We need a robot waiter: a self-driving wheeled cart with three open trays and a touch screen, for a restaurant chain that runs its own machines and pays for every repair. The waiters walk too much and we can't hire more. Each tray carries 10 kg, takes a 330 mm platter and leaves 150 mm of height for dishes. The robot has to turn round in a 750 mm aisle, see people and chair legs around it, reach 2 m/s on the level, cross 5 mm door sills and climb 5 degree ramps fully loaded. Make it about 1200 mm tall and 43 kg empty, so two people can lift it into a van.

It works an 8 hour shift and recharges in 3 hours at 6 A. Our dock already exists: two sprung contacts on its centre line, 62 and 92 mm above the floor, and an infrared beacon at 155 mm. Allow for parking 30 mm off to either side. Drinks will be spilt on it and the floor gets mopped wet. Guests will poke the screen hard, say 50 N. The stop button must work even if the software hangs. The chain's technician should change any wheel and the battery with hand tools and leave the body on.

We'll build 500 a year. It's a mid-priced product, so cost matters, but a robot that is off the floor costs them more. We're a sheet-metal and plastics shop with a small assembly team, and there's no money for injection moulds the size of a body shell.

## Design

**1. What the floor and the food ask**

Payload is 30 kg. My estimate of the empty robot is 46.6 kg, still to be weighed, so I size for 77 kg. On a 5° ramp at 0.5 m/s², with 2 % rolling resistance, the drive must push 77 × (0.86 + 0.5 + 0.2) ≈ 120 N. At a tyre radius of 82.5 mm that is 5.0 Nm for each of two wheels.

**2. Turning in a 750 mm aisle**

Two driven wheels on one axle turn the robot on the spot, with four castors around them. The axle lies 21 mm ahead of the chassis' middle. The farthest point, a rear corner, then sweeps a radius of 322 mm, a 644 mm circle. With the drive axle at the rear castors' place, the front shoulders would sweep about 860 mm.

Each wheel is a bought 6.5 inch hub motor, 6 Nm rated and 12 Nm peak, direct drive. There is no reducer or belt to service. Its two 6003 bearings stand either side of the tyre's middle.

**3. Keeping the tyres pressed down**

Wheels fixed rigidly among four castors lose their grip on a sill. Sprung wheels keep the same grip force however full the trays are. So each drive wheel shares a rocker with the front castor on its side.

- The pivot lies 52 mm ahead of the axle and 56 mm behind the trailing castor's contact. The tyre takes 56/108 = 52 % of the rocker's load, and payload adds grip.
- I estimate that the tyres carry 42 % of the loaded robot. The ramp then needs a friction of 120/317 = 0.38.
- The rocker swings 6° each way, so the tyre can stand about 9 mm above or below the line of the castors.
- Worst case for the stops, under weight alone: the robot backs up with one tyre over a hole. The castor takes half the robot, 380 N, 102 mm ahead of the pivot. The tail stop, 104 mm behind it, answers with 370 N, and the pivot sees 750 N.
- Worst case for the pivot, under weight alone: the front castor hangs over a hole and the tyre, 57 mm outboard of the rocker's middle, takes the 380 N. The upper stop answers with 190 N. The two bushes, 28 mm apart, see up to 380 × 57 / 28 + 95 ≈ 870 N, or 4.5 MPa. If the shoulder screw's 9.6 mm neck took all the bending, it would see (380 × 81 − 190 × 24) / 87 ≈ 300 MPa plus preload, so the screw is grade 12.9.

Two light springs per rocker only hold its tail off the rubber stops.

**4. Seeing chair legs from under the trays**

A lidar on the head looks over chairs; one in the nose is blind behind. I put it in a 36 mm slot between chassis and body, scanning at 265 mm. Four 40 mm posts and the 36 mm cable sleeve cross the slot. The sleeve stands in line with the left rear post, so together they hide about 46° in four sectors. A depth camera in the nose, a two-headed front sonar and two rear sonars add to the view.

**5. Trays that open to three sides**

Corner posts would stand in the way of platters and cloths. One column at the front carries three arms instead.

- Pitch: 150 mm for dishes, 5.5 mm of tray and mat, and 54 mm of arm at the mat's front edge make 209.5 mm. I use 214 mm.
- With all 10 kg at a tray's back edge, an arm's root sees 98 N × 0.41 m = 40 Nm. Over screw rows 36 mm apart that is 560 N on each upper screw. About 30 mm of the 2.5 mm folded tab bends over a 10 mm lever: 180 MPa. Hence S355 for the arms.
- Two 40 × 20 × 2 mm uprights take 294 N × 0.435 m = 128 Nm from all three trays: 29 MPa. Ribs pass it to the cross tubes and slot posts.

**6. Stopping without software**

The latching button on the head has two closed contacts. One drops the motor supply relay, which a capacitor holds for 2 s. The other leads, with no program between, to the driver's quick-stop input, which brakes at 1.5 m/s²: 1.3 s from 2 m/s. A mechanical brake would add a wearing part to each wheel. I leave it out and lay a resistor across the unpowered driver's supply.

**7. Spills above, spanners below**

- The aluminium top plate roofs the electrics. Rubber collars seal the lidar and cable sleeve, and drains lead into the wheel bays.
- Folded cheeks and a bulkhead keep tyre spray off the battery and boards.
- Castors, wheels and battery come out downward. The battery lead has slack to follow the pack down.
- Both main boards face a hatch in the back.
- Motor leads loop through notches in the cheeks with slack for the rockers. The loom climbs through the sleeve and clips to the uprights.

**8. A shift on one pack**

At a mean draw of 43 W, 8 h takes 344 Wh. A 25.9 V, 15 Ah pack gives 350 Wh at 90 % use. Two brass bars, 120 mm long, meet the dock's contacts.

**Making, at 500 a year**

- Chassis and column frame: laser-cut and folded steel and aluminium. It needs no tooling; bends have an inner radius of one thickness.
- Large shells, trays and trim band: vacuum-formed ABS, mostly 3 mm, with draft and trimmed edges. Injection moulds of this size are ruled out. The trim band, about 430 mm wide, would need the largest mould and strain the tooling limit. It is a plain 2 mm strip with the shell's own draft, so it is formed and trimmed like the shells.
- Head shells, lenses and ring light housing: injection moulded, where bosses and fine edges earn a mould.
- Rockers: milled 6061. Posts and pillars: turned from bar.
- Column: welded, then powder coated as one.
- Bought: motors, castors, battery, driver, computers, sensors, screen and switches.

**Assembly**

1. Bolt the driver and castor bridges to the base plate and the boards to the bulkhead on the castor bridge; add the battery cradle and cheeks.
2. Stand the lower springs in place, hang the rockers, lay in the upper springs, and close with the top plate, which carries lidar and camera.
3. Fit skirt, chassis shell and nose panel.
4. Bolt on the slot posts and column frame; draw up the loom.
5. Lower the bonded body over the column; fit head, column back, arms and trays.
6. On a stand, fit castors, wheels and battery from below, then close the hatch.

**Check against the brief**

- 750 mm aisle: met, 644 mm.
- Height: met, about 1200 mm.
- 43 kg: missed, by an estimated 3.6 kg. Rockers, cheeks and wheel guards are the price of grip and dry electrics. Lifting by two isn't shown: it is 23 kg each, and grips on the frame have yet to be designed.
- 10 kg a tray: to be tested. Arms and uprights are strong enough for a load at rest at the back edge, as worked above; a sill's jolt has to be added. The arms are open channels and will twist under a load at one side, where the tray sags too. If tests show that dishes slide, the channels must be closed below.
- 330 mm platter: met, the mat is 370 mm square.
- 150 mm dishes: met on the lower two trays, 154 mm at the worst place. Missed at the front of the top tray, where the head leans over it; only the rear 275 mm of its mat is clear.
- 2 m/s on the level: not shown. It takes 232 rpm on an 82.5 mm radius, and 150 W at 6 Nm gives 239 rpm at 24 V. A nearly flat pack falls below that, so the maker must state the motor's speed there.
- 5° ramp: torque met, 5.0 of 6 Nm; grip on wet tiles to be tested.
- 5 mm sill: to be tested. I estimate that 6.4 mm from rest needs a friction of 0.43.
- 8 h: to be tested, 8.1 h worked out for a new pack. Worn to 80 % it gives 6.5 h, so the larger pack in step 2 must allow for wear. Recharge: 15 Ah / 6 A = 2.5 h before the current tapers; to be tested.
- Dock: met, the bars are clear of their screw holes for more than 40 mm either way.
- View all round: missed in the four hidden sectors, met elsewhere.
- 50 N on the screen: to be tested. Sideways at the head's top, the empty robot tips at about 46.6 × 9.81 × 0.14 / 1.19 = 54 N.
- Stop without software: not shown on the level, missed on a ramp. If the driver's own program hangs, the robot can run on for 2 s, or 4 m, until the relay drops; the driver needs a safety-rated stop input. A quick stop on the way down 5° acts like 1.5 + 0.86 ≈ 2.4 m/s², and I estimate that wheels begin to lift at 1.7 m/s² with all trays full. With only the top one loaded, that limit has to be worked out, for the level too. Once the relay has dropped, the loaded robot creeps.
- Any wheel and the battery with the body on: hand tools do, once the robot is on a stand; a drive wheel's lead is unplugged at the driver, behind the nose panel. A jack or stand that lets one technician raise 46.6 kg is still to be found.
- Spills and mopping: to be tested.
- Cost: not costed; parts, moulds and assembly time must be priced before release.

Two weak spots follow from my choices. The narrow chassis tips at a steady side push of about 62 N at the top tray when empty. Without a brake, the loaded robot with its power off creeps down a 5° ramp at an estimated 0.4 m/s.

**Next steps**

None of this is in the model that follows, and all of it comes before release.

1. Widen the chassis and its track, so that a leaning guest can't tip it; how far, within the aisle, has to be worked out.
2. Fit hub motors with spring-applied brakes that close when the relay drops. They need a larger pack, as this one has under 1 W to spare, but 3 h at 6 A put back 18 Ah at most.
3. Set the driver's quick stop for good below 1.7 − 0.86 ≈ 0.8 m/s², so that no command can change it; how far below, trials down a ramp with only the top tray loaded must show. From 2 m/s it then takes over 2.5 s and 2.5 m, against 1.3 m at 1.5 m/s², so the capacitor must hold the relay until the robot stands, and it must be checked that guests are safe with the longer stop.
4. Aim a sonar into each hidden sector. The rear two sectors pass over the chassis' round corners, where a snap-in sleeve finds no flat, so the sonars' seats and leads have to be worked out.
5. Lower the trays until 150 mm dishes clear the head, and reshape the column's foot to suit.
6. Ask the chain whether the robot may weigh over 46.6 kg, since 1 and 2 add to it.

design.py (build123d, millimetres) builds the pieces and their assembly, and ends with product, the parts list, where each made piece names the folder of its shop programs. Its other words: bodies: what moves as one, the first standing still; joins: how the copies of a body hold; joints: a tree, each at 0 in the pose drawn; stops: copies that meet at the end of a range; rolls: how it runs on the floor; springs: their two ends; cables: drawn only; order: each copy with the way it comes from, and how far; show: about six seconds of the product at work; along: threaded on before the wire is fixed; carries: the load of its use; yearly: how many are made in a year; spec: the ratings, loads, sizes and flows of such a product; drives: what moves each axis; tools: tool points with their payload. Part 1 of 4:

FILE: design.py
"""Food delivery robot. It drives toward -y; the drive axle lies along x."""
import functools
import math
from bisect import bisect
from itertools import accumulate

from build123d import *


WALL = 3  # formed ABS shells
SEAM = 0.8  # gap between two shells
LAP = WALL + 0.2  # a shell that is bonded under another lies so far in
TAPE = 0.1  # adhesive tape under trim
FAR = 700  # beyond the product, for trimming
CLEAR = {3: 3.4, 4: 4.5, 5: 5.5, 6: 6.6, 8: 9}  # ISO 273 clearance holes
PITCH = {3: 0.5, 4: 0.7, 5: 0.8, 6: 1, 8: 1.25, 12: 1.75}
SUNK, SINK = {4: 8.96}, 0.15  # ISO 10642 heads, and how far they lie under the face
CLINCH_NUT, CLINCH_SHANK = {4: (5.4, 7.9, 2), 5: (6.4, 8.7, 2), 6: (8.7, 11, 4)}, 0.9  # self-clinching nuts: hole, diameter and height
INSERT_D, LONG_INSERT = 4, 4  # heat-set inserts M3: as long as a wall is thick, or this long
SIDES = (1, -1)  # the robot's left, then its right

# Chassis shell and skirt
HALF_W, NOSE_Y, TAIL_Y = 214, -252, 250
NOSE_R, SHOULDER_R, TAIL_R = 560, 115, 60
SHELL_DRAFT = 1
SKIRT_Z, SHELL_LOW_Z, SHELL_HIGH_Z, SHELL_TOP_Z = 23, 46, 120, 247
SHELL_EDGE_R, SKIRT_EDGE_R = 6, 7
SKIRT_RISE = [(-FAR, SHELL_LOW_Z), (-70, SHELL_LOW_Z, 80), (2, SHELL_HIGH_Z, 30), (FAR, SHELL_HIGH_Z)]  # y, z, corner radius
SKIRT_FLANGE, SKIRT_LOBE_R = 15, 9
SKIRT_SCREWS = [(side * x, y) for x, y in ((62, -229), (193, -146), (193, 104), (104, 233)) for side in SIDES]
SHELL_SCREWS = [(side * x, y) for x, y in ((80, 190), (165, -90)) for side in SIDES]
FASCIA_EDGE = (-148, 115, 25)  # y, z and corner radius of the seam under the trim band
FASCIA_SCREWS = [(side * x, y) for x, y in ((60, -219), (160, -165)) for side in SIDES]
HATCH_Z, HATCH_OPENING, HATCH_COVER = 181, (256, 90, 10), (300, 114, 12)  # width, height and corner radius
HATCH_SCREWS = [(x, HATCH_Z + z) for x, z in ((139, 30), (139, -30), (0, 51), (0, -51), (-139, 30), (-139, -30))]  # x, z
FASCIA_DEEP, FASCIA_Y, FASCIA_FOOT_Z, FASCIA_KNEE_Z, FASCIA_RUN = 11, -170, 140, 188, 30
BAND_Y, BAND_Z, BAND_TOP_Z, BAND_W, BAND_R, BAND_T, BAND_TAPE = -134, 103, 241, 25, 62, 2, 0.2
WINDOW_W, WINDOW_H, WINDOW_Z = 86, 20, 159
LIGHT_H, LENS_T, LENS_PLAY, LENS_DRAFT, LENS_FLANGE_H = 12, 2, 0.15, 0.6, 27
FRONT_LIGHT = dict(z=79, slot_x=(109, 190), slot_y=(-215, -108), middle=(161, -173.5), angle=51.5, length=161, root_z=-9, board_z=22.5, board=76)  # angle: off the nose
REAR_LIGHT = dict(z=209, slot_y=(192, 236), middle=(154, 190), angle=118, length=46, root_z=43, board_z=44, board=40)
LIGHT_SCREWS, LIGHT_BOARD_H, LIGHT_PLUG_IN = [(0, 9.5), (0, -9.5)], 25, 8
DECK_HOLE_W, DECK_HOLE_YS, DECK_HOLE_R = 300, (-212, 140), 110
POST_X, POST_YS, POST_D, POST_SPIGOT, POST_PLAY = 186, (-122, 178), 40, 20, 1.5  # the play is for the formed shell's thickness
POSTS = [(side * POST_X, y) for y in POST_YS for side in SIDES]
SWITCH_AT, SOCKET_AT, DOCK_EYE_AT, REAR_SONARS = (-45, 190), (45, 190), (0, 155), [(110, 170), (-110, 170)]  # x, z
SWITCH_HOLE, SOCKET_HOLE, DOCK_EYE_HOLE, REAR_SONAR_HOLE, SENSOR_DEEP = 20, 20.2, 12, 18, 16
BAR_L, BAR_W, BAR_T, BAR_ZS, BAR_SCREW_X, LUG_T, LUG_L, LUG_SPACER_D = 120, 12, 6, (62, 92), 45, 1.6, 14, 6  # charge bars and their ring terminals

# Chassis frame
BASE_Z, BASE_T, BASE_INSET = SKIRT_Z + WALL, 5, 9
FLOOR_Z = BASE_Z + BASE_T
TOP_T = 5
TOP_Z = SHELL_TOP_Z - WALL - TOP_T
TOP_INSET, TOP_REAR = 21, [(198, -140, 8), (198, 183, 8), (177, 222, 8)]
HEX_BAR, PILOT_D, PILOT_L = 16, 12, 2  # pillars and guide posts across flats; pillars and slot posts are centred in the top plate
PILOT_HOLE, PILLAR_HOLE, PIVOT_HOLE = PILOT_D + 0.2, 6.2, 12.2
PLATE_T, LIP = 2.5, 17  # folded aluminium cheeks and wheel guards
CHEEK_X, CHEEK_YS, CHEEK_NOSE, CHEEK_KNEE_Z = 90, (-90, 90), (-135, 190), 105  # its nose (y, z) reaches over the castor, under the post beam
CHEEK_FEET, CHEEK_TOPS = ([(CHEEK_X - LIP / 2, y) for y in ys] for ys in ((-80, -46, 4, 80), (-100, -20, 80)))
BEAM_W, BEAM_L, BEAM_SCREW_X = 20, 392, 110  # under the front slot posts
GUARD_X, GUARD_SCREW_X, GUARD_FOOT, GUARD_TOP, GUARD_WINDOW = 204, 191, (90, 116), 70, (100, 44, 190)  # from the axle: where a foot begins and ends, half the top; width, height and z
DRAIN, DRAIN_AT = (8, 40), (141, -70)  # over the wheel bays
COLLAR_W, COLLAR_H, COLLAR_STRETCH = 8, 4, 0.6
CASTOR_D, CASTOR_W, CASTOR_H, CASTOR_TRAIL, CASTOR_PLATE, CASTOR_PLATE_T, CASTOR_HOLES = 63, 24, 85, 23, 60, 2, 48
FRONT_CASTOR, REAR_CASTOR, CASTOR_WELL_D, CASTOR_SWAY = (120, -153), (139, 175), 116, 10  # the front ones sway with their rockers
CASTORS = [(side * x, y) for x, y in (FRONT_CASTOR, REAR_CASTOR) for side in SIDES]
CASTOR_SCREWS = [(x * CASTOR_HOLES / 2, y * CASTOR_HOLES / 2) for y in SIDES for x in SIDES]
BRIDGE_Y, BRIDGE_L, BRIDGE_SPAN, BRIDGE_T, BRIDGE_FOOT, BRIDGE_FOOT_L, BRIDGE_LIP = 168, 392, 100, 3, 70, 192, 18
BRIDGE_TOP_Z = CASTOR_H + BRIDGE_T
BRIDGE_SCREWS = [(x, BRIDGE_Y + y) for y in (-62, 62) for x in (70, -70)]
PILLAR_L = TOP_Z - BRIDGE_TOP_Z
DRIVER_Y, DRIVER_Z, DRIVER_SPAN, DRIVER_BRIDGE_L, DRIVER_SHELF = -165, 81, 94, 100, (174, 72, 6)
DRIVER_BRIDGE_SCREWS = [(x, DRIVER_Y + y) for y in (-62, 62) for x in (35, -35)]
NOSE_STOP_X, NOSE_STOP_Z, NOSE_STOP_L = 40, 56, 30  # two stops take a kick on the shell under the fascia
TAIL_STOP_X, TAIL_STOP_Z, TAIL_STOP_L = 62, 72, 25  # and two the dock's push on the charge bars
BULKHEAD_Y, BULKHEAD_T, BULKHEAD_LIP, BULKHEAD_WINDOW = 140, 2, 22, (176, 32, 112)  # its rear face; width, height and z of the way for the leads
BULKHEAD_FEET, BULKHEAD_TOPS = ([(side * x, BULKHEAD_Y - 13) for side in SIDES] for x in (95, 45))

# Drive and suspension
# On each side a rocker carries the drive wheel and the front castor, and shares the load between them. With 30 kg the tyres carry 42 % of
# the weight, and a friction of 0.43 pulls it over a 6.4 mm sill from rest. All six wheels stay down to 1.7 m/s2 or 10 degrees, ahead and back.
WHEEL_D, WHEEL_W, WHEEL_X, RIM_D = 165, 46, 172, 128
AXLE_Y, AXLE_Z, AXLE_D, AXLE_FLATS, AXLE_END_X = -22, WHEEL_D / 2, 16, 14, 104
BAY_RIM, WHEEL_BAY, ROCKER_BAY, LEAD_NOTCH = 16.5, (143, 86), (CHEEK_X + PLATE_T + 1, 12), (78, 24)  # x and half length; x and rear end; x and width: a wheel comes out below with its lead
PIVOT_Y, PIVOT_Z, ROCK = -74, (FLOOR_Z + TOP_Z) / 2, 6
PIVOT_D, PIVOT_L, PIVOT_THREAD, PIVOT_THREAD_L, PIVOT_HEAD, PIVOT_WASHER, PIVOT_BAR = 16, 40, 12, 18, (24, 10, 8), (24, 13, 2.5), 19  # ISO 7379 shoulder screw, ISO 7089 washer
BUSH_OD, BUSH_L, BUSH_FLANGE, BUSH_T, END_PLAY = 18, 12, 24, 1, 0.2
PIVOT_X = CHEEK_X + PLATE_T + PIVOT_WASHER[2]
CARRIER_X, CARRIER_W = PIVOT_X + PIVOT_L / 2, PIVOT_L - 2 * BUSH_T - END_PLAY
CLAMP_L, CLAMP_T, CLAMP_GAP, CLAMP_SCREWS = 52, 8, 0.2, [(x, y) for y in (-16, 16) for x in (10, -10)]
CASTOR_ARM_T, CASTOR_ARM_END, CASTOR_ARM_SCREWS = 6, -84, [(x, y) for y in (-110, -92) for x in (10, -10)]
CARRIER_Z, CARRIER_SEAT_Z = AXLE_Z - AXLE_FLATS / 2 + CLAMP_GAP, CASTOR_H + CASTOR_ARM_T
CARRIER_YS, CARRIER_TAIL_H, CARRIER_WINDOW = (-118, 48), 30, (-24, 122, 54, 34, 10)  # y, z, length, height and corner radius
SPRING_Y, SPRING_SEAT_D, SPRING_SEAT_DEEP = 30, 29, 7
SPRING_L = TOP_Z - PIVOT_Z - CARRIER_TAIL_H / 2 + SPRING_SEAT_DEEP
SPRING_OD, SPRING_WIRE, SPRING_COILS, SPRING_FREE = 26, 2, 12, 116  # 1 N/mm, one over and one under a rocker's tail: they keep it off its stops, and carry no load
GUIDES = [(side * CARRIER_X, SPRING_Y) for side in SIDES]
BUMP_D, BUMP_H, BUMP_GAP, GUIDE_NOSE_D, GUIDE_NOSE_L = 18, 6, 11.5, 10, 3
GUIDE_L = SPRING_L - BUMP_GAP - BUMP_H
TAP_DEEP = {6: 16, 8: 22, 12: 20}  # full thread in blind holes

# Supply, boards and sensors in the chassis
PACK_W, PACK_L, PACK_H, PACK_HOLE = 122, 138, 72, (125, 141, 6)
PACK_SOCKET, PACK_WINDOW = (-35, -52), (30, 22, 5)  # on its top, under a window in the cradle
PAN, PAN_T, PAN_NOTCH, PAN_SCREWS = (148, 170, 6), 3, (112, 18, 4), [(x, y) for y in (-78, 78) for x in (66, -66)]
CRADLE_T, CRADLE_FOOT, CRADLE_TAB, CRADLE_PLAY, PAD_GAP, PACK_PAD = 2, 92, (70, 26), 0.5, 6, (100, 60, 9)
CRADLE_TOP_Z = BASE_Z + PACK_H + PAD_GAP + CRADLE_T
CRADLE_H = CRADLE_TOP_Z - CRADLE_T - FLOOR_Z
CRADLE_SCREWS = [(x, y) for y in (-84, 84) for x in (45, -45)]
CLINCH_HOLE, CLINCH_L, STUD_L = 4.2, 8, {3: 6, 4: 8}
COMPUTER, COMPUTER_Y, COMPUTER_SCREWS = (86, 107, 36), 20, [(x, y) for y in (-40, 40) for x in (49, -49)]
COMPUTER_Z = CRADLE_TOP_Z - CRADLE_T + CLINCH_L
DRIVER, DRIVER_SCREWS = (150, 97, 31), [(x, y) for y in (-20, 20) for x in (80, -80)]
BOARD_T, BOARD_EDGE = 1.6, 5
POWER_BOARD = dict(x=-40, size=(164, 92), plugs={"battery": (-30, -37), "driver": (-60, -37), "switch": (15, 38), "dock": (4, -38), "socket": (38, 38), "stop": (62, 38),  # as seen through the hatch
                                                 "computer": (21, -39), "head": (36, -39), "control": (58, -39)})
CONTROL_BOARD = dict(x=84, size=(76, 92), plugs={"power": (-16, -39), "driver": (6, -39), "computer": (22, -39), "front sonar": (33, -25), "ring": (33, -9), "front right": (33, 6), "rear right": (33, 20),
                                                 "dock eye": (16, 40), "right sonar": (0, 40), "left sonar": (-16, 40), "rear left": (-33, 20), "front left": (-33, 6)})
LIDAR_Y, LIDAR_D, LIDAR_BODY, LIDAR_Z, LIDAR_TOP_Z = -176, 50, (56, 56, 38), 200, 278
LIDAR_SCREWS = [(x, y) for y in (-20, 20) for x in (20, -20)]
SENSOR_T, SENSOR_SPAN, SENSOR_FOOT, SENSOR_TAB_W = 2, 72, 58, 60
SENSOR_SCREWS = [(x, y) for y in (-18, 18) for x in (49, -49)]
CAMERA, CAMERA_Y, CAMERA_SCREW_X = (90, 22, 25), -210, 22.5
SLEEVE_AT, SLEEVE_OD, SLEEVE_SPIGOT, SLEEVE_BORE = (59, -65), 36, 32, 27

# Body
BODY_Z, BACK_Y = 283, -158
FRONT_Y, FRONT_LEAN = -252, 1.3  # the front is straight from the lidar slot to the ring light
FRONT_ROWS = [  # z, half width, how far the front lies behind the straight, y of the widest line, fullness of the front
    (268, 215, 0, -62, 2.75),
    (305, 212, 0, -72, 2.55),
    (335, 206, 0, -85, 2.4),
    (365, 194, 0, -100, 2.3),
    (395, 178, 0, -116, 2.22),
    (425, 162, 0, -134, 2.2),
    (460, 143, 0, -155, 2.2),
    (505, 122, 0, -177, 2.22),
    (560, 102, 0, -196, 2.3),
    (620, 87, 0, -206, 2.4),
    (700, 78, 0, -210, 2.4),
    (790, 76, 1.5, -209, 2.4),
    (870, 80, 5, -205, 2.5),
    (940, 91, 11, -199, 2.8),
    (990, 106, 18, -192, 3.6),
    (1030, 119, 29.5, -180, 6),
    (1075, 125, 50, -158, 7),
    (1140, 127, 80, -126, 7),
]
BACK_ROWS = [  # the middle of the back from the side: y, z, fullness of the back
    (252, 268, 9), (250, 305, 9), (242, 333, 8), (221, 355, 6.5), (180, 368, 5.5), (90, 375, 4.5), (10, 384, 3.6), (-46, 401, 3),
    (-87, 427, 2.7), (-115, 460, 2.5), (-137, 504, 2.4), (-152, 562, 2.2), (BACK_Y, 618, 2.1), (BACK_Y, 790, 2.1), (BACK_Y, 940, 2.2), (BACK_Y, 1000, 2.8),
    (-154, 1035, 3.8), (-134, 1078, 5), (-103, 1140, 6),
]
WHITE_EDGE = [(270, 335), (150, 335), (20, 333), (-70, 342), (-135, 372), (-173, 425), (-191, 492)]  # y, z; then up the widest line
SEAM_SMILE = (397, 146, 441)  # the hairline across the white front: z in the middle, x and z at its ends
NECK_SMILE = (1019, 120, 1036)
LINER_Y, LINER_Z, LINER_TOP_Z, COVER_Z, COVER_TOP_Z = -212, 320, 600, 592, 1126
WELL_W, WELL_YS, WELL_R, WELL_DRAFT, WELL_EDGE_R = 280, (-10, 160), 65, 12, 8
WELL_SCREWS = [(x, y) for y in (30, 120) for x in (90, -90)]

# Column frame
UPPER_T = 3
UPPER_Z = BODY_Z + UPPER_T
UPPER_HALF = [(60, -245, 300), (163, -216, 100), (206, -135, 120), (206, 246, 78)]
UPPER_WINDOWS = [(140, 40, 76, 190), (0, 30, 52, 230), (-140, 40, 76, 190)]  # x, y, width and length
WELL_LIFT, SEAL = 40, (9, 4, 1.5)  # sealing washers under the well's screws
WELL_FLOOR_Z = UPPER_Z + WELL_LIFT + WALL
TUBE_W, TUBE_D, TUBE_WALL, TUBE_R, TUBE_X, TUBE_TOP_Z = 20, 40, 2, 3, 26, 1000
PAD_W, PAD_T, PAD_TONGUE_W, PAD_SCREW_ZS = 94, 6, 14, (36, -80)  # heights from the tray
PAD_Y = BACK_Y - WALL - 0.2
TUBE_Y = PAD_Y - PAD_T - TUBE_D / 2
CROSS_W, CROSS_L = 20, 330
CRUSH_D, CRUSH_PROUD, CRUSH_HOLE = 10, 1, 10.2
RIB_T, RIB_Z, RIB_HEEL, RIB_KNEE_Y = 4, 320, (-163, 440), -70
TIE_W, TIE_H, TIE_T, TIE_REACH = 2 * TUBE_X - TUBE_W - 0.2, 20, 4, 50
TIE_SCREWS, LUG_X, LUG_Z = [(9, 0), (-9, 0)], 80, 300.5
FORMER_T, FORMER_GLUE, FORMER_ROOM, FORMER_PLAY = 8, 0.1, (60, -210), 0.3  # x and y of the room that they leave for the uprights and the loom
FORMERS = {"Deck former": (400, -197, 6), "Waist former": (690, -196, 18), "Neck former": (915, -195, 18)}  # z, y of its tie, and how many points of a section it follows each way
SPEAKER, SPEAKER_EAR_X, SPEAKERS = (70, 40, 22), 41, [(102, -168), (-102, -168)]
SPEAKER_SCREWS = [(x + side * SPEAKER_EAR_X, y) for x, y in SPEAKERS for side in SIDES]
CLIP_BASE, CLIP_T, CLIP_BORE, CLIP_W, CLIP_Y, CLIP_ZS = 19, 1.5, 11, 6, -190, (690, 850)  # cable clips on the uprights
EAR_T = 2  # mounting ears of the bought units

# Trim of the column
STRIPE_W, STRIPE_T, RING_Z = 60, 2, 632
SONAR_Z, SONAR_X, SONAR_D, SONAR_BACK = 580, 10.5, 14, 12
RING_OD, RING_H, RING_WALL, GLOW_D, GLOW_T, RING_CAP_D, RING_CAP_T, DIMPLE_D = 64, 10, 2, 57, 2, 35, 2.5, 22
RING_BOSS_H, RING_BOARD_D, RING_SCREWS, RING_LEAD_D, RING_CAP_BOSS_D = 1.5, 52, [(12.5, 0), (-12.5, 0)], 16, 7
BOW_Z, BOW_W, BOW_H, BOW_T, BOW_R, BOW_GAP, KNOT_D, KNOT_H, PEG_X, PEG_D = 931, 112, 37, 2.2, 540, 0.6, 21, 1.4, 36, 3

# Head: x across, y up the face, z out of the screen
HEAD_TILT, HEAD_AT = 26, (0, -165, 1112)
HEAD_WALL, BEZEL_DEEP, HEAD_DEEP, BEZEL_EDGE_R, CAP_EDGE_R = 2.5, 22, 42, 12, 18
HEAD_HALF, HEAD_WIDEST, HEAD_SIDE_R, HEAD_TOP, HEAD_TOP_R, HEAD_CORNER_R, CHIN = 128, 20, 650, 103, 520, 36, -123
SCREEN_W, SCREEN_H, SCREEN_R, EYE_Y, EYE_D = 202, 122, 16, -84, 13  # the bezel masks the rim of the panel, whose program draws within this window
PANEL, PANEL_Z, SCREEN_PAD, SCREEN_PAD_Y = (229, 149, 7), -12.5, (200, 80, 3), 6  # 10.1 inch module with a flat cover glass, active area 217 x 136
PANEL_PEG_D = 3  # six pegs in the bezel centre the panel
PANEL_PEGS = [(side * x, y) for x, y in (((PANEL[0] + PANEL_PEG_D) / 2, 20), *((45, way * (PANEL[1] + PANEL_PEG_D) / 2) for way in SIDES)) for side in SIDES]
BRACKET_Z, BRACKET_T, BRACKET_CHIN, BRACKET_WAIST = -14.5, 3, -94, -32
BRACKET_HALF = [(108, BRACKET_WAIST + 4, 6), (108, 68, 15), (78, 93, 15)]
BRACKET_BOLT_ZS, BRACKET_BOLT_HOLE, BRACKET_FOOT_Z, BRACKET_SPAN = (890, 975), 5.2, 880, 2 * (TUBE_X + CRUSH_PROUD) + TUBE_W + 0.3
BEZEL_BOSSES, BOSS_D, BOSS_HOLE = [(60, 85), (-60, 85), (24, -85), (-24, -85)], 6, 2.3
BRACKET_WINDOW = (0, -46, 40, 14)  # x, y, width and height of the way for the screen's lead
TABLET, TABLET_Y, TABLET_SCREWS = (100, 60), 6, [(x, y) for y in (-26, 26) for x in (46, -46)]
CAP_SCREWS, CAP_REACH = [(side * x, y) for x, y in ((88, 58), (30, 46), (30, 77)) for side in SIDES], HEAD_DEEP - HEAD_WALL + BRACKET_Z
NAPE_SCREWS = [(side * 84, 20) for side in SIDES]  # the top of the column's back
STOP_AT, STOP_HOLE, STOP_TRAVEL = (0, -62, 1173), 16.2, 4  # in the product: behind the crown, and pressed from above
POD_W, POD_L, POD_REACH, POD_LOW_Z, POD_R, POD_ROOT_R, POD_DRAFT = 44, 100, 20, 1129, 9, 1.5, 1  # the stop button's seat on the head cap
MIC_AT, MIC_D, AERIAL, AERIALS = (50, 76), 6, (36, 12, 0.6), [(58, 52), (-58, 52)]

# Trays
TRAY_FACE, TRAY_OUT, TRAY_H, TRAY_T, TRAY_R = 380, 400, 18, 4, 58
TRAY_Y, TRAY_Z, TRAY_PITCH, TRAYS = 48, 586, 214, 3
TRAY_ZS = [TRAY_Z + k * TRAY_PITCH for k in range(TRAYS)]
TRAY_SCREWS = [(x, y) for y in (-125, 125) for x in (32, -32)]
MAT_W, MAT_T, MAT_R = 370, 1.5, 44
ARM_W, ARM_T, ARM_TIP_Y, ARM_ROOT_H, ARM_TIP_H, ARM_KNEE, ARM_KNEE_R = 100, 2.5, 200, 62, 15, (-75, 21), 190
ARM_TAB_W, ARM_TAB_Z, ARM_SCREWS = 28, -8, [(x, z) for z in (-16, -52) for x in (39, -39)]
ARM_WINDOW = (ARM_W + 4, -ARM_ROOT_H - 3, 3)  # width, bottom and top, from the tray

UP = (Align.CENTER, Align.CENTER, Align.MIN)
DOWN = (Align.CENTER, Align.CENTER, Align.MAX)


def sin(degrees):
    return math.sin(math.radians(degrees))


def cos(degrees):
    return math.cos(math.radians(degrees))


def tan(degrees):
    return math.tan(math.radians(degrees))


HEAD = Plane(HEAD_AT, (1, 0, 0), (0, -cos(HEAD_TILT), sin(HEAD_TILT)))


def rounded_path(points, closed=False):
    """Lines through points (u, v); a third number rounds that corner."""
    edges, ends, n = [], [], len(points)
    for k, p in enumerate(points):
        corner = Vector(p[0], p[1])
        if len(p) < 3 or not p[2]:
            ends.append((corner, corner))
            continue
        back, on = ((Vector(*points[i % n][:2]) - corner).normalized() for i in (k - 1, k + 1))
        half = back.get_angle(on) / 2
        ends.append((corner + back * (p[2] / tan(half)), corner + on * (p[2] / tan(half)), corner + (back + on).normalized() * (p[2] / sin(half) - p[2])))
    for k, end in enumerate(ends):
        if len(end) == 3:
            edges.append(Edge.make_three_point_arc(end[0], end[2], end[1]))
        if (k < n - 1 or closed) and (ends[(k + 1) % n][0] - end[1]).length > 1e-6:
            edges.append(Edge.make_line(end[1], ends[(k + 1) % n][0]))
    return Wire(edges)


def upward(face):
    return face if face.normal_at().Z > 0 else -face


def outline(points):
    """A face within points (u, v), with rounded corners where a radius is given."""
    return upward(Face(rounded_path(points, closed=True)))


def both_halves(points):
    return [*points, *((-p[0], *p[1:]) for p in points[::-1])]


def mirrored(parts):
    """A face from the right half of its outline: lines (two points) and arcs (three)."""
    parts = parts + [[(-x, y) for x, y in part] for part in parts if abs(part[0][0] + part[-1][0]) > 1e-6]
    return upward(Face(Wire([Edge.make_three_point_arc(*part) if len(part) == 3 else Edge.make_line(*part) for part in parts])))


def folded(points, t):
    """The section of a sheet along a mid line of square corners, bent at an inner radius of one thickness."""
    points, sides = [Vector(*p) for p in points], []
    ways = [(b - a).normalized() for a, b in zip(points, points[1:])]
    lefts = [Vector(-w.Y, w.X) for w in ways]
    for side in SIDES:
        corners = [(p + (lefts[k] + lefts[k + 1]) * (side * t / 2), t if ways[k].cross(ways[k + 1]).Z * side > 0 else 2 * t) for k, p in enumerate(points[1:-1])]
        sides.append([(p.X, p.Y, r) for p, r in [(points[0] + lefts[0] * (side * t / 2), 0), *corners, (points[-1] + lefts[-1] * (side * t / 2), 0)]])
    return outline(sides[0] + sides[1][::-1])


def across(face):
    """A side view (y, z), drawn right through the product."""
    return Solid.extrude(Plane.YZ.offset(-FAR) * face, (2 * FAR, 0, 0))


def layer(z0, z1):
    return Solid.make_box(2 * FAR, 2 * FAR, z1 - z0, Plane((-FAR, -FAR, z0)))


def at(point, axis=(0, 0, 1)):
    """A place whose z points along axis, and whose x stays the product's where it can."""
    axis = Vector(axis).normalized()
    x = Vector(0, 1, 0) if abs(axis.X) > 0.9 else Vector(1, 0, 0)
    return Plane(point, x - axis * x.dot(axis), axis).location


def shifted(points, x=0, y=0):
    return [(u + x, v + y) for u, v in points]


def turned(points):
    """A piece turned about z from half its section (r, z)."""
    with BuildPart() as piece:
        with BuildSketch(Plane.XZ):
            add(outline(points))
        revolve()
    return piece.part


def holes(spots, d):
    """Round holes in the sketch at hand."""
    with Locations(*spots):
        Circle(d / 2, mode=Mode.SUBTRACT)


def bores(places, d, deep=2 * WALL, sunk=0):
    """Cutters for holes along the -z of each place, countersunk to a diameter if given."""
    mouth = [(d / 2, (d - sunk) / 2 - SINK), (sunk / 2, -SINK), (sunk / 2, 2)] if sunk else [(d / 2, 2)]
    cutter = Rot(0, 0, 35) * turned([(0, -deep), (d / 2, -deep), *mouth, (0, 2)])
    return [place * cutter for place in places]


# ---------------------------------------------------------------- chassis skin

def plan(inset=0.0):
    """The chassis from above: a bowed nose, round shoulders, straight sides and a flat tail."""
    cx = HALF_W - SHOULDER_R
    turn = math.degrees(math.asin(cx / (NOSE_R - SHOULDER_R)))
    cy = NOSE_Y + NOSE_R - (NOSE_R - SHOULDER_R) * cos(turn)
    shoulder = [(cx + (SHOULDER_R - inset) * sin(a), cy - (SHOULDER_R - inset) * cos(a)) for a in (turn, 50, 90)]
    tail = [(HALF_W - TAIL_R + (TAIL_R - inset) * cos(a), TAIL_Y - TAIL_R + (TAIL_R - inset) * sin(a)) for a in (0, 45, 90)]
    flip = lambda p: (-p[0], p[1])
    return mirrored([[flip(shoulder[0]), (0, NOSE_Y + inset), shoulder[0]], shoulder, [shoulder[2], tail[0]], tail, [tail[2], flip(tail[2])]])


def shell_inset(z):
    return (z - SHELL_LOW_Z) * tan(SHELL_DRAFT)


def fascia_inset(z):
    return shell_inset(z) + (z - FASCIA_FOOT_Z) * FASCIA_DEEP / (FASCIA_KNEE_Z - FASCIA_FOOT_Z)


def skirt_inset(z):
    return (SHELL_HIGH_Z - 15 - z) * tan(SHELL_DRAFT)


def tapered(inset, z0, z1, edge_r=0.0, slope=shell_inset):
    """The plan between two heights, with its draft and a rounded edge at z1."""
    with BuildPart() as block:
        loft([Pos(0, 0, z) * plan(inset + slope(z)) for z in (z0, z1)], ruled=True)
        if edge_r:
            fillet(block.edges().filter_by_position(Axis.Z, z1 - 0.01, z1 + 0.01), edge_r)
    return block.part


@functools.cache
def chassis_body(inset=0.0, bottom=SKIRT_Z):
    """The chassis shell's outside, or what lies inset under it, with the sunk fascia in its nose."""
    top, edge_r = SHELL_TOP_Z - inset, SHELL_EDGE_R - inset
    with BuildPart() as behind:
        add(tapered(inset + FASCIA_DEEP, FASCIA_KNEE_Z, top, edge_r))
        add(tapered(inset, FASCIA_FOOT_Z - 15, FASCIA_KNEE_Z, slope=fascia_inset))
    rear = FASCIA_Y + inset / cos(FASCIA_RUN)
    with BuildPart() as field:  # its ends run out obliquely into the shoulders
        for z, back in [(FASCIA_FOOT_Z - 10, 0), (top - 2, 3), (top + 1, 3.2 if inset else 7.5)]:
            with BuildSketch(Plane.XY.offset(z)):
                Polygon(*both_halves([(HALF_W + 40, NOSE_Y - 10), (HALF_W + 40, rear + back + 50 * tan(FASCIA_RUN)), (HALF_W - 60, rear + back - 50 * tan(FASCIA_RUN))]), align=None)
        loft(ruled=True)
        add(behind.part, mode=Mode.SUBTRACT)
    with BuildPart() as body:
        add(tapered(inset, bottom, top, edge_r))
        add(field.part, mode=Mode.SUBTRACT)
    return body.part


def skirt_line(lift):
    return [(p[0], p[1] + lift, *p[2:]) for p in SKIRT_RISE]


def on_tail(x, z):
    """A place on the outside of the chassis' back: the shell above, the skirt below."""
    inset, lean = (shell_inset(z), SHELL_DRAFT) if z > SHELL_HIGH_Z else (skirt_inset(z), -SHELL_DRAFT)
    return at((x, TAIL_Y - inset, z), (0, cos(lean), sin(lean)))


HATCH = on_tail(0, HATCH_Z)


def on_hatch(x, z, lift=WALL):
    """A place on the outside of the hatch cover, or at another height over the shell."""
    return HATCH * Pos(x, HATCH_Z - z, lift)


def slot(ends, z, height=LIGHT_H):
    with BuildSketch(mode=Mode.PRIVATE) as sketch:
        with Locations((sum(ends) / 2, z)):
            SlotOverall(abs(ends[1] - ends[0]), height)
    return sketch.sketch.face()


def window_slot():
    """The opening for the depth camera, from the front (x, z)."""
    return slot((-WINDOW_W / 2, WINDOW_W / 2), WINDOW_Z, WINDOW_H)


def nose_slots():
    """Openings cut from the front (x, z): the inner ends of the lights."""
    return [slot([side * x for x in FRONT_LIGHT["slot_x"]], FRONT_LIGHT["z"]) for side in SIDES]


def side_slots():
    """Openings cut from the sides (y, z): the lights."""
    return [slot(light["slot_y"], light["z"]) for light in (FRONT_LIGHT, REAR_LIGHT)]


def hatch_opening():
    """From behind (x, z)."""
    width, height, r = HATCH_OPENING
    return outline(both_halves([(width / 2, HATCH_Z + way * height / 2, r) for way in SIDES]))


def deck_hole():
    return outline(both_halves([(DECK_HOLE_W / 2, y, DECK_HOLE_R) for y in DECK_HOLE_YS]))


def fascia_edge(grow, front=-FAR, top=FAR):
    """The fascia panel's edge from the side (y, z), or the shell's round it."""
    y, z, r = FASCIA_EDGE
    return [(front, z - grow), (y + grow, z - grow, r + grow), (y + grow, top)]


def fascia_side(grow):
    return across(outline([*fascia_edge(grow), (-FAR, FAR)]))


def chassis_wall():
    with BuildPart() as wall:
        add(chassis_body())
        add(chassis_body(WALL, SKIRT_Z - 5), mode=Mode.SUBTRACT)
        extrude(Pos(0, 0, SHELL_TOP_Z + 1) * deck_hole(), -WALL - 2, mode=Mode.SUBTRACT)
    return wall.part


def make_chassis_shell():
    with BuildPart() as shell:
        add(chassis_wall())
        add(across(outline([*skirt_line(0), (FAR, 0), (-FAR, 0)])), mode=Mode.SUBTRACT)
        add(fascia_side(SEAM), mode=Mode.SUBTRACT)
        extrude([Plane.XZ.offset(150) * face for face in nose_slots()], 150, mode=Mode.SUBTRACT)
        add([across(face) for face in side_slots()], mode=Mode.SUBTRACT)
        extrude(Plane.XZ.offset(-TAIL_Y) * hatch_opening(), 10, mode=Mode.SUBTRACT)
        add(bores([on_hatch(*spot, 0) for spot in HATCH_SCREWS], INSERT_D), mode=Mode.SUBTRACT)
        add(bores([at((x, y, SHELL_TOP_Z)) for x, y in POSTS], POST_SPIGOT + 1, WALL + 0.5), mode=Mode.SUBTRACT)
        add(bores([at((x, y, SHELL_TOP_Z)) for x, y in SHELL_SCREWS], CLEAR[4]), mode=Mode.SUBTRACT)
    return shell.part


def make_fascia_panel():
    """Comes off forward with the trim band, and opens the way to the lidar, the camera and the plugs on the driver."""
    with BuildPart() as panel:
        add(chassis_wall())
        add(fascia_side(0), mode=Mode.INTERSECT)
        extrude(Plane.XZ.offset(150) * window_slot(), 150, mode=Mode.SUBTRACT)
        add(bores([at((x, y, SHELL_TOP_Z)) for x, y in FASCIA_SCREWS], CLEAR[4]), mode=Mode.SUBTRACT)
    return panel.part


def make_hatch_cover():
    """Over the fuse and the two main boards"""
    with BuildPart() as cover:
        with BuildSketch():
            RectangleRounded(*HATCH_COVER)
            for spots, d in [(HATCH_SCREWS, CLEAR[3]), ([SWITCH_AT], SWITCH_HOLE), ([SOCKET_AT], SOCKET_HOLE), ([DOCK_EYE_AT], DOCK_EYE_HOLE), (REAR_SONARS, REAR_SONAR_HOLE)]:
                holes([(x, HATCH_Z - z) for x, z in spots], d)
        extrude(amount=WALL)
    return cover.part


def skirt_body(inset=0.0, top=SHELL_HIGH_Z + 10):
    return tapered(inset, top, SKIRT_Z + inset, SKIRT_EDGE_R - inset, skirt_inset)


BAR_SCREWS = [on_tail(side * BAR_SCREW_X, z) for side in SIDES for z in BAR_ZS]


def skirt_opening():
    """In the skirt's floor, with a lobe for each screw"""
    with BuildSketch(mode=Mode.PRIVATE) as opening:
        add(plan(SKIRT_FLANGE))
        holes(SKIRT_SCREWS, 2 * SKIRT_LOBE_R)
        fillet([v for v in opening.vertices() if any(abs(math.dist((v.X, v.Y), screw) - SKIRT_LOBE_R) < 0.01 for screw in SKIRT_SCREWS) and plan(SKIRT_FLANGE).outer_wire().distance_to(v) < 0.01], 8)
    return opening.sketch.face()


def make_skirt():
    with BuildPart() as skirt:
        add(skirt_body())
        add(skirt_body(WALL, SHELL_HIGH_Z + 15), mode=Mode.SUBTRACT)
        add(across(outline([*skirt_line(-SEAM), (FAR, FAR), (-FAR, FAR)])), mode=Mode.SUBTRACT)
        extrude(Pos(0, 0, SKIRT_Z - 1) * skirt_opening(), WALL + 2, mode=Mode.SUBTRACT)
        add(bores([at((x, y, SKIRT_Z), (0, 0, -1)) for x, y in SKIRT_SCREWS] + BAR_SCREWS[2:], CLEAR[4]), mode=Mode.SUBTRACT)
        add(bores(BAR_SCREWS[:2], LUG_SPACER_D + 0.2), mode=Mode.SUBTRACT)
    return skirt.part


def band_side():
    """The trim band from the side: a leg and a foot."""
    return outline([(-FAR, BAND_Z), (BAND_Y, BAND_Z, BAND_R), (BAND_Y, BAND_TOP_Z), (BAND_Y - BAND_W, BAND_TOP_Z), (BAND_Y - BAND_W, BAND_Z + BAND_W, BAND_R - BAND_W), (-FAR, BAND_Z + BAND_W)])


def make_trim_band():
    with BuildPart() as band:
        add(tapered(-BAND_TAPE - BAND_T, BAND_Z - 10, SHELL_TOP_Z))
        add(tapered(-BAND_TAPE, BAND_Z - 20, SHELL_TOP_Z + 10), mode=Mode.SUBTRACT)
        add(across(band_side()), mode=Mode.INTERSECT)
    return band.part


WINDOW = Plane((0, NOSE_Y, WINDOW_Z), (1, 0, 0), (0, -1, 0))


def light_plane(light):
    """A left-hand light's own frame: z out of the chassis, y up."""
    a = light["angle"]
    return Plane((*light["middle"], light["z"]), (cos(a), sin(a), 0), (sin(a), -cos(a), 0))


def light_place(light, side):
    """The right-hand light is the left-hand one, turned over."""
    over = Pos(0, 0, light["z"]) * Rot(0, 180, 0) * Pos(0, 0, -light["z"])
    return (Location() if side > 0 else over) * light_plane(light).location


def window_wall(inset):
    return WINDOW.to_local_coords(tapered(inset, WINDOW_Z - 40, WINDOW_Z + 40, slope=fascia_inset))


def light_wall(light, inset):
    return light_plane(light).to_local_coords(Solid.extrude(Pos(0, 0, light["z"] - 40) * plan(inset + shell_inset(light["z"])), (0, 0, 80)))


def pane_forms(wall, length, height, flange_h, deep):
    """A pane that fills a slot in a wall, with a flange behind it: its outside, what lies behind the flange, and its hollow."""
    def through(face, inset):
        return extrude(Pos(0, 0, deep) * face, 60, taper=LENS_DRAFT, mode=Mode.PRIVATE) & wall(inset)

    plug = slot((-length / 2, length / 2), 0, height - 2 * LENS_PLAY)
    flange = outline(both_halves([(length / 2 + 4, y, 4) for y in (-flange_h / 2, flange_h / 2)]))
    hollow = slot((LENS_T - length / 2, length / 2 - LENS_T), 0, height - 2 * LENS_PLAY - 2 * LENS_T)
    return through(plug, 0).fuse(through(flange, WALL + LENS_PLAY)), wall(WALL + LENS_PLAY + LENS_T), through(hollow, LENS_T)


def window_forms():
    return pane_forms(window_wall, WINDOW_W - 2 * LENS_PLAY, WINDOW_H, WINDOW_H + 7, -18)


def light_forms(light):
    return pane_forms(functools.partial(light_wall, light), light["length"], LIGHT_H, LENS_FLANGE_H, light["root_z"])


def light_bosses(light):
    with BuildPart() as bosses:
        with Locations(*[(x, y, light["board_z"]) for x, y in LIGHT_SCREWS]):
            Cone(2.3, 2.5, 14, align=UP)
            Cone(0.95, 0.8, 14, align=UP, mode=Mode.SUBTRACT)
        add(light_wall(light, WALL + LENS_T / 2), mode=Mode.INTERSECT)
    return bosses.part


def make_sensor_window():
    outside, behind, hollow = window_forms()
    with BuildPart() as pane:
        add(outside)
        add(behind, mode=Mode.SUBTRACT)
        add(hollow, mode=Mode.SUBTRACT)
    return pane.part


def lens(light):
    outside, behind, hollow = light_forms(light)
    with BuildPart() as pane:
        add(outside)
        add(behind, mode=Mode.SUBTRACT)
        add(hollow, mode=Mode.SUBTRACT)
        add(light_bosses(light))
    return pane.part


def make_front_lens():
    return lens(FRONT_LIGHT)


def make_rear_lens():
    return lens(REAR_LIGHT)


def make_charge_bar():
    with BuildPart() as bar:
        with BuildSketch():
            SlotOverall(BAR_L, BAR_W)
            with GridLocations(2 * BAR_SCREW_X, 0, 2, 1):
                Circle(4 / 2, mode=Mode.SUBTRACT)
        extrude(amount=BAR_T)
    return bar.part


# ---------------------------------------------------------------- body skin

RING_POINTS, RING_COUNT = 16, 90  # points to a quarter of a section; sections in all
BACK_KNOTS = [0, *accumulate(math.hypot(0.6 * (b[0] - a[0]), b[1] - a[1]) for a, b in zip(BACK_ROWS, BACK_ROWS[1:]))]


def flowing(rows, knots, where):
    """A row at any place along knots, on curves that pass through the given rows and never overshoot them."""
    rates = [[(v - u) / (k1 - k0) for u, v in zip(a, b)] for a, b, k0, k1 in zip(rows, rows[1:], knots, knots[1:])]
    slopes = [rates[0], *([2 * p * q / (p + q) if p * q > 0 else 0 for p, q in zip(a, b)] for a, b in zip(rates, rates[1:])), rates[-1]]
    k = max(0, min(bisect(knots, where) - 1, len(rows) - 2))
    h = knots[k + 1] - knots[k]
    t = (where - knots[k]) / h
    return [(1 + 2 * t) * (1 - t) ** 2 * a + t * (1 - t) ** 2 * h * p + t * t * (3 - 2 * t) * b + t * t * (t - 1) * h * q for a, b, p, q in zip(rows[k], rows[k + 1], slopes[k], slopes[k + 1])]


def body_row(along):
    """The section so far along the back: z, half width, y of the front, y of the widest line, fullness of the front, y and fullness of the back."""
    back, z, full_back = flowing(BACK_ROWS, BACK_KNOTS, along)
    _, half, behind, widest, full = flowing(FRONT_ROWS, [row[0] for row in FRONT_ROWS], z)
    return z, half, FRONT_Y + (z - BODY_Z) * tan(FRONT_LEAN) + behind, widest, full, back, full_back


def section(z, half, front, widest, full_front, back, full_back):
    """Points round a level section, from the middle of the back by way of +x."""
    points = []
    for k in range(4 * RING_POINTS):
        u, v = sin(90 * k / RING_POINTS), cos(90 * k / RING_POINTS)
        deep, n = (back - widest, full_back) if v > 0 else (widest - front, full_front)
        size = (abs(u) ** n + abs(v) ** n) ** (-1 / n)
        points.append(Vector(half * u * size, widest + deep * v * size, z))
    return points


@functools.cache
def sections(inset=0.0):
    """The body's sections, each point moved inset along the surface's normal; the two end ones stay level."""
    rows = [section(*body_row(BACK_KNOTS[-1] * k / (RING_COUNT - 1))) for k in range(RING_COUNT)]
    moved = []
    for i, row in enumerate(rows):
        below, above, out = rows[max(i - 1, 0)], rows[min(i + 1, len(rows) - 1)], []
        for k, p in enumerate(row):
            rise = above[k] - below[k]
            q = p - rise.cross((row[(k + 1) % len(row)] - p).normalized() + (p - row[k - 1]).normalized()).normalized() * inset
            out.append(q if 0 < i < len(rows) - 1 else q + rise * ((p.Z - q.Z) / rise.Z))
        moved.append(out)
    return moved


@functools.cache
def body(inset=0.0):
    """The sculpted body from the lidar slot to the head, or what lies inset under its surface."""
    return Solid.make_loft([Wire([Edge.make_spline(row, periodic=True, parameters=list(range(len(row) + 1)))]) for row in sections(inset)])


def on_body(x, z, side):
    """A place on the body's front (side -1) or back (1), square to it."""
    point, normal = body().find_intersection_points(Axis((x, side * FAR, z), (0, -side, 0)))[0]
    return at(point, (0, normal.Y, normal.Z))


def edge_line(shift):
    """The line between the white and the grey shells from the side, shift toward the grey: round the deck, then up the column's widest line."""
    line = Edge.make_spline([Vector(*p) for p in WHITE_EDGE + [(row[3], row[0]) for row in FRONT_ROWS if row[0] > COVER_Z]])
    return Edge.make_spline([line @ (k / 48) + (line % (k / 48)).cross(Vector(0, 0, 1)) * shift for k in range(49)])


def white_side(shift):
    """All that lies ahead of and under the edge line."""
    line = edge_line(shift)
    a, b = line @ 0, line @ 1
    return across(Face(Wire([line, *Wire.make_polygon([b, (b.X, 2 * FAR), (-FAR, 2 * FAR), (-FAR, 0), (FAR, 0), (FAR, a.Y), a], close=False).edges()])))


def smile(sizes, lift):
    """An arc across the front (x, z) that runs on past its ends."""
    low, x, z = sizes
    radius, past = (x * x + (z - low) ** 2) / (2 * (z - low)), x + 25
    rise = radius - math.sqrt(radius * radius - past * past)
    return [(-past, low + lift + rise), (0, low + lift), (past, low + lift + rise)]


def above(sizes, lift):
    """All that lies above a smile, right through the product."""
    arc = smile(sizes, lift)
    face = mirrored([arc, [arc[2], (arc[2][0], 2 * FAR)], [(arc[2][0], 2 * FAR), (arc[0][0], 2 * FAR)]])
    return Solid.extrude(Plane.XZ.offset(FAR) * face, (0, 2 * FAR, 0))


def body_wall(room):
    """The part of the body's wall that lies within a room."""
    return (body() & room) - body(WALL)


LUG_SCREWS = [on_body(side * LUG_X, LUG_Z, 1) for side in SIDES]
COVER_SCREWS = [at((0, BACK_Y, z + lift), (0, 1, 0)) for z in TRAY_ZS for lift in PAD_SCREW_ZS if COVER_Z < z + lift < TRAY_ZS[-1]]
NAPE_PLACES = [at(body().find_intersection_points(Axis(HEAD.from_local_coords((x, y, -FAR)), HEAD.z_dir))[0][0], -HEAD.z_dir) for x, y in NAPE_SCREWS]
STRIPE = on_body(0, BODY_Z, -1) * Pos(0, 0, TAPE)
RING_Y, SONAR_Y = ((z - BODY_Z) / cos(FRONT_LEAN) for z in (RING_Z, SONAR_Z))  # along the stripe
RING = STRIPE * Pos(0, RING_Y, STRIPE_T)
BOW = on_body(0, BOW_Z, -1) * Pos(0, 0, BOW_GAP)
COLUMN_HOLES = [  # place, diameter
    *((STRIPE * Pos(side * SONAR_X, SONAR_Y), SONAR_D + 0.1) for side in SIDES),
    *((STRIPE * Pos(x, RING_Y + y), CLEAR[3]) for x, y in RING_SCREWS),
    (STRIPE * Pos(0, RING_Y), RING_LEAD_D),
    *((BOW * Pos(side * PEG_X, 0), PEG_D + 0.1) for side in SIDES),
]


def make_deck_surround():
    with BuildPart() as shell:
        add(body_wall((white_side(-SEAM / 2) & layer(BODY_Z, COVER_Z)) - above(SEAM_SMILE, -SEAM / 2)))
        add(bores(LUG_SCREWS, CLEAR[3]), mode=Mode.SUBTRACT)
    return shell.part


def make_column_front():
    with BuildPart() as shell:
        add(body_wall((white_side(-SEAM / 2) & above(SEAM_SMILE, SEAM / 2) & layer(BODY_Z, COVER_TOP_Z)) - above(NECK_SMILE, -SEAM / 2)))
        add([bores([place], d, 3 * WALL)[0] for place, d in COLUMN_HOLES], mode=Mode.SUBTRACT)
    return shell.part


def well(grow):
    """The hollow in the deck, or its underside."""
    with BuildPart() as hollow:
        with BuildSketch(Plane.XY.offset(WELL_FLOOR_Z - grow)):
            with Locations((0, sum(WELL_YS) / 2)):
                out = grow * tan(45 - WELL_DRAFT / 2)
                RectangleRounded(WELL_W + 2 * out, WELL_YS[1] - WELL_YS[0] + 2 * out, WELL_R + out)
        extrude(amount=90, taper=-WELL_DRAFT)
        fillet(hollow.edges().group_by(Axis.Z)[0], WELL_EDGE_R + grow)
    return hollow.part


@functools.cache
def liner_body(inset=0.0, past=0.0):
    """The deck and the foot of the column's back, with the well's lip rounded."""
    with BuildPart() as deck:
        add(body(LAP + inset) & layer(LINER_Z - past, LINER_TOP_Z + past))
        add(well(inset), mode=Mode.SUBTRACT)
        lip = [e for e in deck.edges() if e.geom_type == GeomType.BSPLINE and WELL_FLOOR_Z + WELL_EDGE_R < e.center().Z < LINER_Z + 90 and e.distance_to(well(inset)) + (e @ 0.5 - well(inset).closest_points(e @ 0.5)[0]).length < 0.1]
        fillet(lip, WELL_EDGE_R - inset)
    return deck.part


def make_deck_liner():
    with BuildPart() as shell:
        add(liner_body())
        add(liner_body(WALL, 5), mode=Mode.SUBTRACT)
        split(bisect_by=Plane.XZ.offset(-LINER_Y), keep=Keep.BOTTOM)
        with Locations((0, BACK_Y, TRAY_Z + ARM_WINDOW[1])):  # notch for the lowest arm
            Box(ARM_WINDOW[0], 80, 100, align=UP, mode=Mode.SUBTRACT)
        add(bores([at((x, y, WELL_FLOOR_Z)) for x, y in WELL_SCREWS], CLEAR[4]), mode=Mode.SUBTRACT)
    return shell.part

def former_inserts(name):
    """In the end of the tongue of a former that is screwed to its tie."""
    return [at((x, FORMERS[name][1], FORMER_T / 2), (0, 1, 0)) for x, _ in TIE_SCREWS]


def former_blank(name):
    """Bonded across the white shells. Its tongue stands between the uprights, and its horns, where it has them, line up the column's back"""
    def within(points, height):
        k = bisect([p.Z for p in points], height)
        p = points[k - 1] + (points[k] - points[k - 1]) * ((height - points[k - 1].Z) / (points[k].Z - points[k - 1].Z))
        return Vector(p.X, p.Y)

    z, tie_y, reach = FORMERS[name]
    lines = list(zip(*sections(WALL + FORMER_GLUE)))[2 * RING_POINTS - reach - 1:2 * RING_POINTS + reach + 2]
    middle, rim = [within(line, z) for line in lines], []
    for before, p, after, line in zip(middle, middle[1:], middle[2:], lines[1:]):  # a square edge touches the sloping wall with one corner
        inward = ((after - p).normalized() + (p - before).normalized()).cross(Vector(0, 0, 1)).normalized()
        rim.append(p + inward * max((within(line, z + way * FORMER_T / 2) - p).dot(inward) for way in SIDES))
    (x, y), tongue = FORMER_ROOM, TUBE_X - TUBE_W / 2 - FORMER_PLAY
    back = both_halves([(rim[0].X, rim[0].Y), (x, rim[0].Y, 2), (x, y, 6), (tongue, y, 1), (tongue, tie_y, 1)])
    with BuildPart() as plate:
        with BuildSketch():
            add(upward(Face(Wire([Edge.make_spline(rim), *rounded_path(back).edges()]))))
        extrude(amount=FORMER_T)
    return plate.part


def screwed_former(name):
    with BuildPart() as plate:
        add(former_blank(name))
        add(bores(former_inserts(name), INSERT_D, LONG_INSERT + 2), mode=Mode.SUBTRACT)
    return plate.part


def make_deck_former():
    return former_blank("Deck former")


def make_waist_former():
    return screwed_former("Waist former")


def make_neck_former():
    return screwed_former("Neck former")


def arm_windows():
    """The ways for the two upper arms through the column's back (x, z)."""
    return [outline(both_halves([(ARM_WINDOW[0] / 2, z + lift, 6.5) for lift in ARM_WINDOW[1:]])) for z in TRAY_ZS[1:]]


def make_column_back():
    with BuildPart() as shell:
        add(body_wall(layer(COVER_Z, COVER_TOP_Z) - white_side(SEAM / 2)))
        add(bores(NAPE_PLACES, CLEAR[3]), mode=Mode.SUBTRACT)
        extrude([Plane.XZ.offset(-BACK_Y) * face for face in arm_windows()], 30, both=True, mode=Mode.SUBTRACT)
        add(bores(COVER_SCREWS, CLEAR[4]), mode=Mode.SUBTRACT)
    return shell.part


def make_stripe():
    with BuildPart() as stripe:
        with BuildSketch():
            Rectangle(STRIPE_W, RING_Y, align=(Align.CENTER, Align.MIN))
            with Locations((0, RING_Y)):
                Circle(STRIPE_W / 2)
                Circle(RING_LEAD_D / 2, mode=Mode.SUBTRACT)
                with Locations(*RING_SCREWS):
                    Circle(CLEAR[3] / 2, mode=Mode.SUBTRACT)
            with Locations((SONAR_X, SONAR_Y), (-SONAR_X, SONAR_Y)):
                Circle(SONAR_D / 2 + 0.3, mode=Mode.SUBTRACT)
        extrude(amount=STRIPE_T)
    return stripe.part


def ring_forms():
    """The ring light's housing: its outside, and the room for the board and the diffuser."""
    ledge = RING_H - GLOW_T
    with BuildPart() as outside:
        Cone(RING_OD / 2 - 0.6, RING_OD / 2, RING_H, align=UP)
    with BuildPart() as room:
        with Locations((0, 0, RING_WALL)):
            Cone(GLOW_D / 2 - 1, GLOW_D / 2 - 0.8, ledge - RING_WALL, align=UP)
        with Locations((0, 0, ledge)):
            Cylinder(GLOW_D / 2 + 0.15, GLOW_T, align=UP)
        with Locations(*[(x, y, RING_WALL) for x, y in RING_SCREWS]):
            Cylinder(BOSS_D / 2, RING_BOSS_H, align=UP, mode=Mode.SUBTRACT)
        with Locations(*RING_SCREWS):
            Cylinder(CLEAR[3] / 2, RING_WALL + RING_BOSS_H + 1, align=UP)
        Cylinder(RING_LEAD_D / 2, RING_WALL, align=UP)
    return outside.part, room.part


def make_ring_housing():
    outside, room = ring_forms()
    with BuildPart() as housing:
        add(outside)
        add(room, mode=Mode.SUBTRACT)
    return housing.part


def make_ring_diffuser():
    with BuildPart() as disc:
        with BuildSketch():
            Circle(GLOW_D / 2)
            holes(RING_SCREWS, RING_CAP_BOSS_D + 0.4)  # the cap's bosses pass
        extrude(amount=GLOW_T)
    return disc.part


RING_BOARD_Z = RING_WALL + RING_BOSS_H
RING_CAP_BOSS_L = RING_H - RING_BOARD_Z - BOARD_T


def make_ring_cap():
    """Two screws from inside the column draw it down on the diffuser and the board."""
    with BuildPart() as cap:
        Cylinder(RING_CAP_D / 2, RING_CAP_T, align=UP)
        fillet(cap.edges().group_by(Axis.Z)[-1], 1.5)
        with Locations((0, 0, RING_CAP_T)):
            Cone(DIMPLE_D / 2 - 2, DIMPLE_D / 2, 0.8, align=DOWN, mode=Mode.SUBTRACT)
        with Locations(*RING_SCREWS):
            Cone(RING_CAP_BOSS_D / 2 - 0.1, RING_CAP_BOSS_D / 2, RING_CAP_BOSS_L, align=DOWN)
            Cone(INSERT_D / 2, INSERT_D / 2 - 0.05, RING_CAP_BOSS_L, align=DOWN, mode=Mode.SUBTRACT)
    return cap.part


def bow_drum(lift):
    """A drum that follows the column under the bow tie."""
    return Solid.make_cylinder(BOW_R + lift, 200, Plane((0, -100, -BOW_R), (0, 0, -1), (0, 1, 0)))


def bow_forms():
    """The bow tie's wings and knot, solid toward the column, and its two pegs."""
    with BuildPart() as front:
        with BuildSketch(Plane.XY.offset(-10)):
            add(outline([(0, -3), (BOW_W / 2, -BOW_H / 2, 1), (BOW_W / 2, BOW_H / 2, 1), (0, 3), (-BOW_W / 2, BOW_H / 2, 1), (-BOW_W / 2, -BOW_H / 2, 1)]))
        extrude(amount=20)
        add(bow_drum(BOW_T), mode=Mode.INTERSECT)
        with BuildSketch(Plane.XZ):
            add(outline([(0, -10), (KNOT_D / 2, -10), (KNOT_D / 2, BOW_T + 0.3), (KNOT_D / 4, BOW_T + KNOT_H, 12), (0, BOW_T + KNOT_H)]))
        revolve()
    with BuildPart() as pegs:
        with GridLocations(2 * PEG_X, 0, 2, 1):
            Cylinder(PEG_D / 2, 5, align=DOWN)
        chamfer(pegs.edges().group_by(Axis.Z)[0], 0.4)
    return front.part, pegs.part


def make_bow_tie():
    front, pegs = bow_forms()
    with BuildPart() as bow:
        add(front)
        add(bow_drum(0), mode=Mode.SUBTRACT)
        add(turned([(0, -1), (KNOT_D / 2 - BOW_T, -1), (KNOT_D / 2 - BOW_T - 0.2, 0.6), (KNOT_D / 4, KNOT_H, 6), (0, KNOT_H)]), mode=Mode.SUBTRACT)  # the knot is cored
        add(pegs)
    return bow.part


# ---------------------------------------------------------------- head

def head_outline(inset, bottom):
    """The head square to its screen: bowed sides, an arched top and round corners."""
    side, top = Vector(HEAD_HALF - HEAD_SIDE_R, HEAD_WIDEST), Vector(0, HEAD_TOP - HEAD_TOP_R)
    a, b, gap = HEAD_SIDE_R - HEAD_CORNER_R, HEAD_TOP_R - HEAD_CORNER_R, (top - side).length
    way, along = (top - side) / gap, (a * a - b * b + gap * gap) / (2 * gap)
    corner = side + way * along + Vector(-way.Y, way.X) * math.sqrt(a * a - along * along)
    on = lambda centre, radius, toward: tuple(centre + (toward - centre).normalized() * (radius - inset))[:2]
    foot = (side.X + math.sqrt((HEAD_SIDE_R - inset) ** 2 - (bottom - side.Y) ** 2), bottom)
    start, end = on(side, HEAD_SIDE_R, corner), on(top, HEAD_TOP_R, corner)
    return mirrored([[(-foot[0], bottom), foot], [foot, (HEAD_HALF - inset, HEAD_WIDEST), start], [start, on(corner, HEAD_CORNER_R, corner + Vector(1, 1)), end], [end, (0, HEAD_TOP - inset), (-end[0], end[1])]])


def head_block(inset, face_z, edge_r, draft, bottom):
    """A drafted block of the head's outline, from the parting to a face whose edge is rounded. An inset one reaches past the parting."""
    way = 1 if face_z > -BEZEL_DEEP else -1
    z0, z1 = -BEZEL_DEEP - way * bool(inset), face_z - way * inset
    with BuildPart() as block:
        loft([Pos(0, 0, z) * head_outline(inset + way * (z + BEZEL_DEEP) * tan(draft), bottom - inset) for z in (z0, z1)], ruled=True)
        fillet([e for e in block.edges().filter_by_position(Axis.Z, z1 - 0.01, z1 + 0.01) if e.center().Y > bottom + 1], edge_r - inset)
    return block.part


def bezel_forms():
    """The bezel's outside, its room with the bosses left standing, and the side of the neck that it lies on."""
    with BuildPart() as room:
        add(head_block(HEAD_WALL, 0, BEZEL_EDGE_R, 2, CHIN))
        with Locations(*[(x, y, BRACKET_Z) for x, y in BEZEL_BOSSES]):
            Cone(BOSS_D / 2, BOSS_D / 2 + 0.25, -BRACKET_Z - 1, align=UP, mode=Mode.SUBTRACT)
            Cone(BOSS_HOLE / 2 + 0.05, BOSS_HOLE / 2 - 0.06, -BRACKET_Z - HEAD_WALL, align=UP)
        with Locations(*[(x, y, PANEL_Z + 2) for x, y in PANEL_PEGS]):
            Cone(PANEL_PEG_D / 2 - 0.3, PANEL_PEG_D / 2, -PANEL_Z - 3, align=UP, mode=Mode.SUBTRACT)
        with BuildSketch(Plane.XY.offset(PANEL_Z + PANEL[2])):  # the lip that the panel lies on
            RectangleRounded(SCREEN_W + 3, SCREEN_H + 3, SCREEN_R + 1.5)
        extrude(amount=-PANEL_Z - PANEL[2] - 1, taper=-1, mode=Mode.SUBTRACT)
        with BuildSketch():
            RectangleRounded(SCREEN_W, SCREEN_H, SCREEN_R)
        extrude(amount=PANEL_Z + PANEL[2], taper=1)
        with Locations((0, EYE_Y)):
            Cylinder(EYE_D / 2, HEAD_WALL, align=DOWN)
    return head_block(0, 0, BEZEL_EDGE_R, 2, CHIN), room.part, HEAD.to_local_coords(above(NECK_SMILE, SEAM / 2))


STOP_PLACE = at(STOP_AT, (0, sin(POD_DRAFT), cos(POD_DRAFT)))
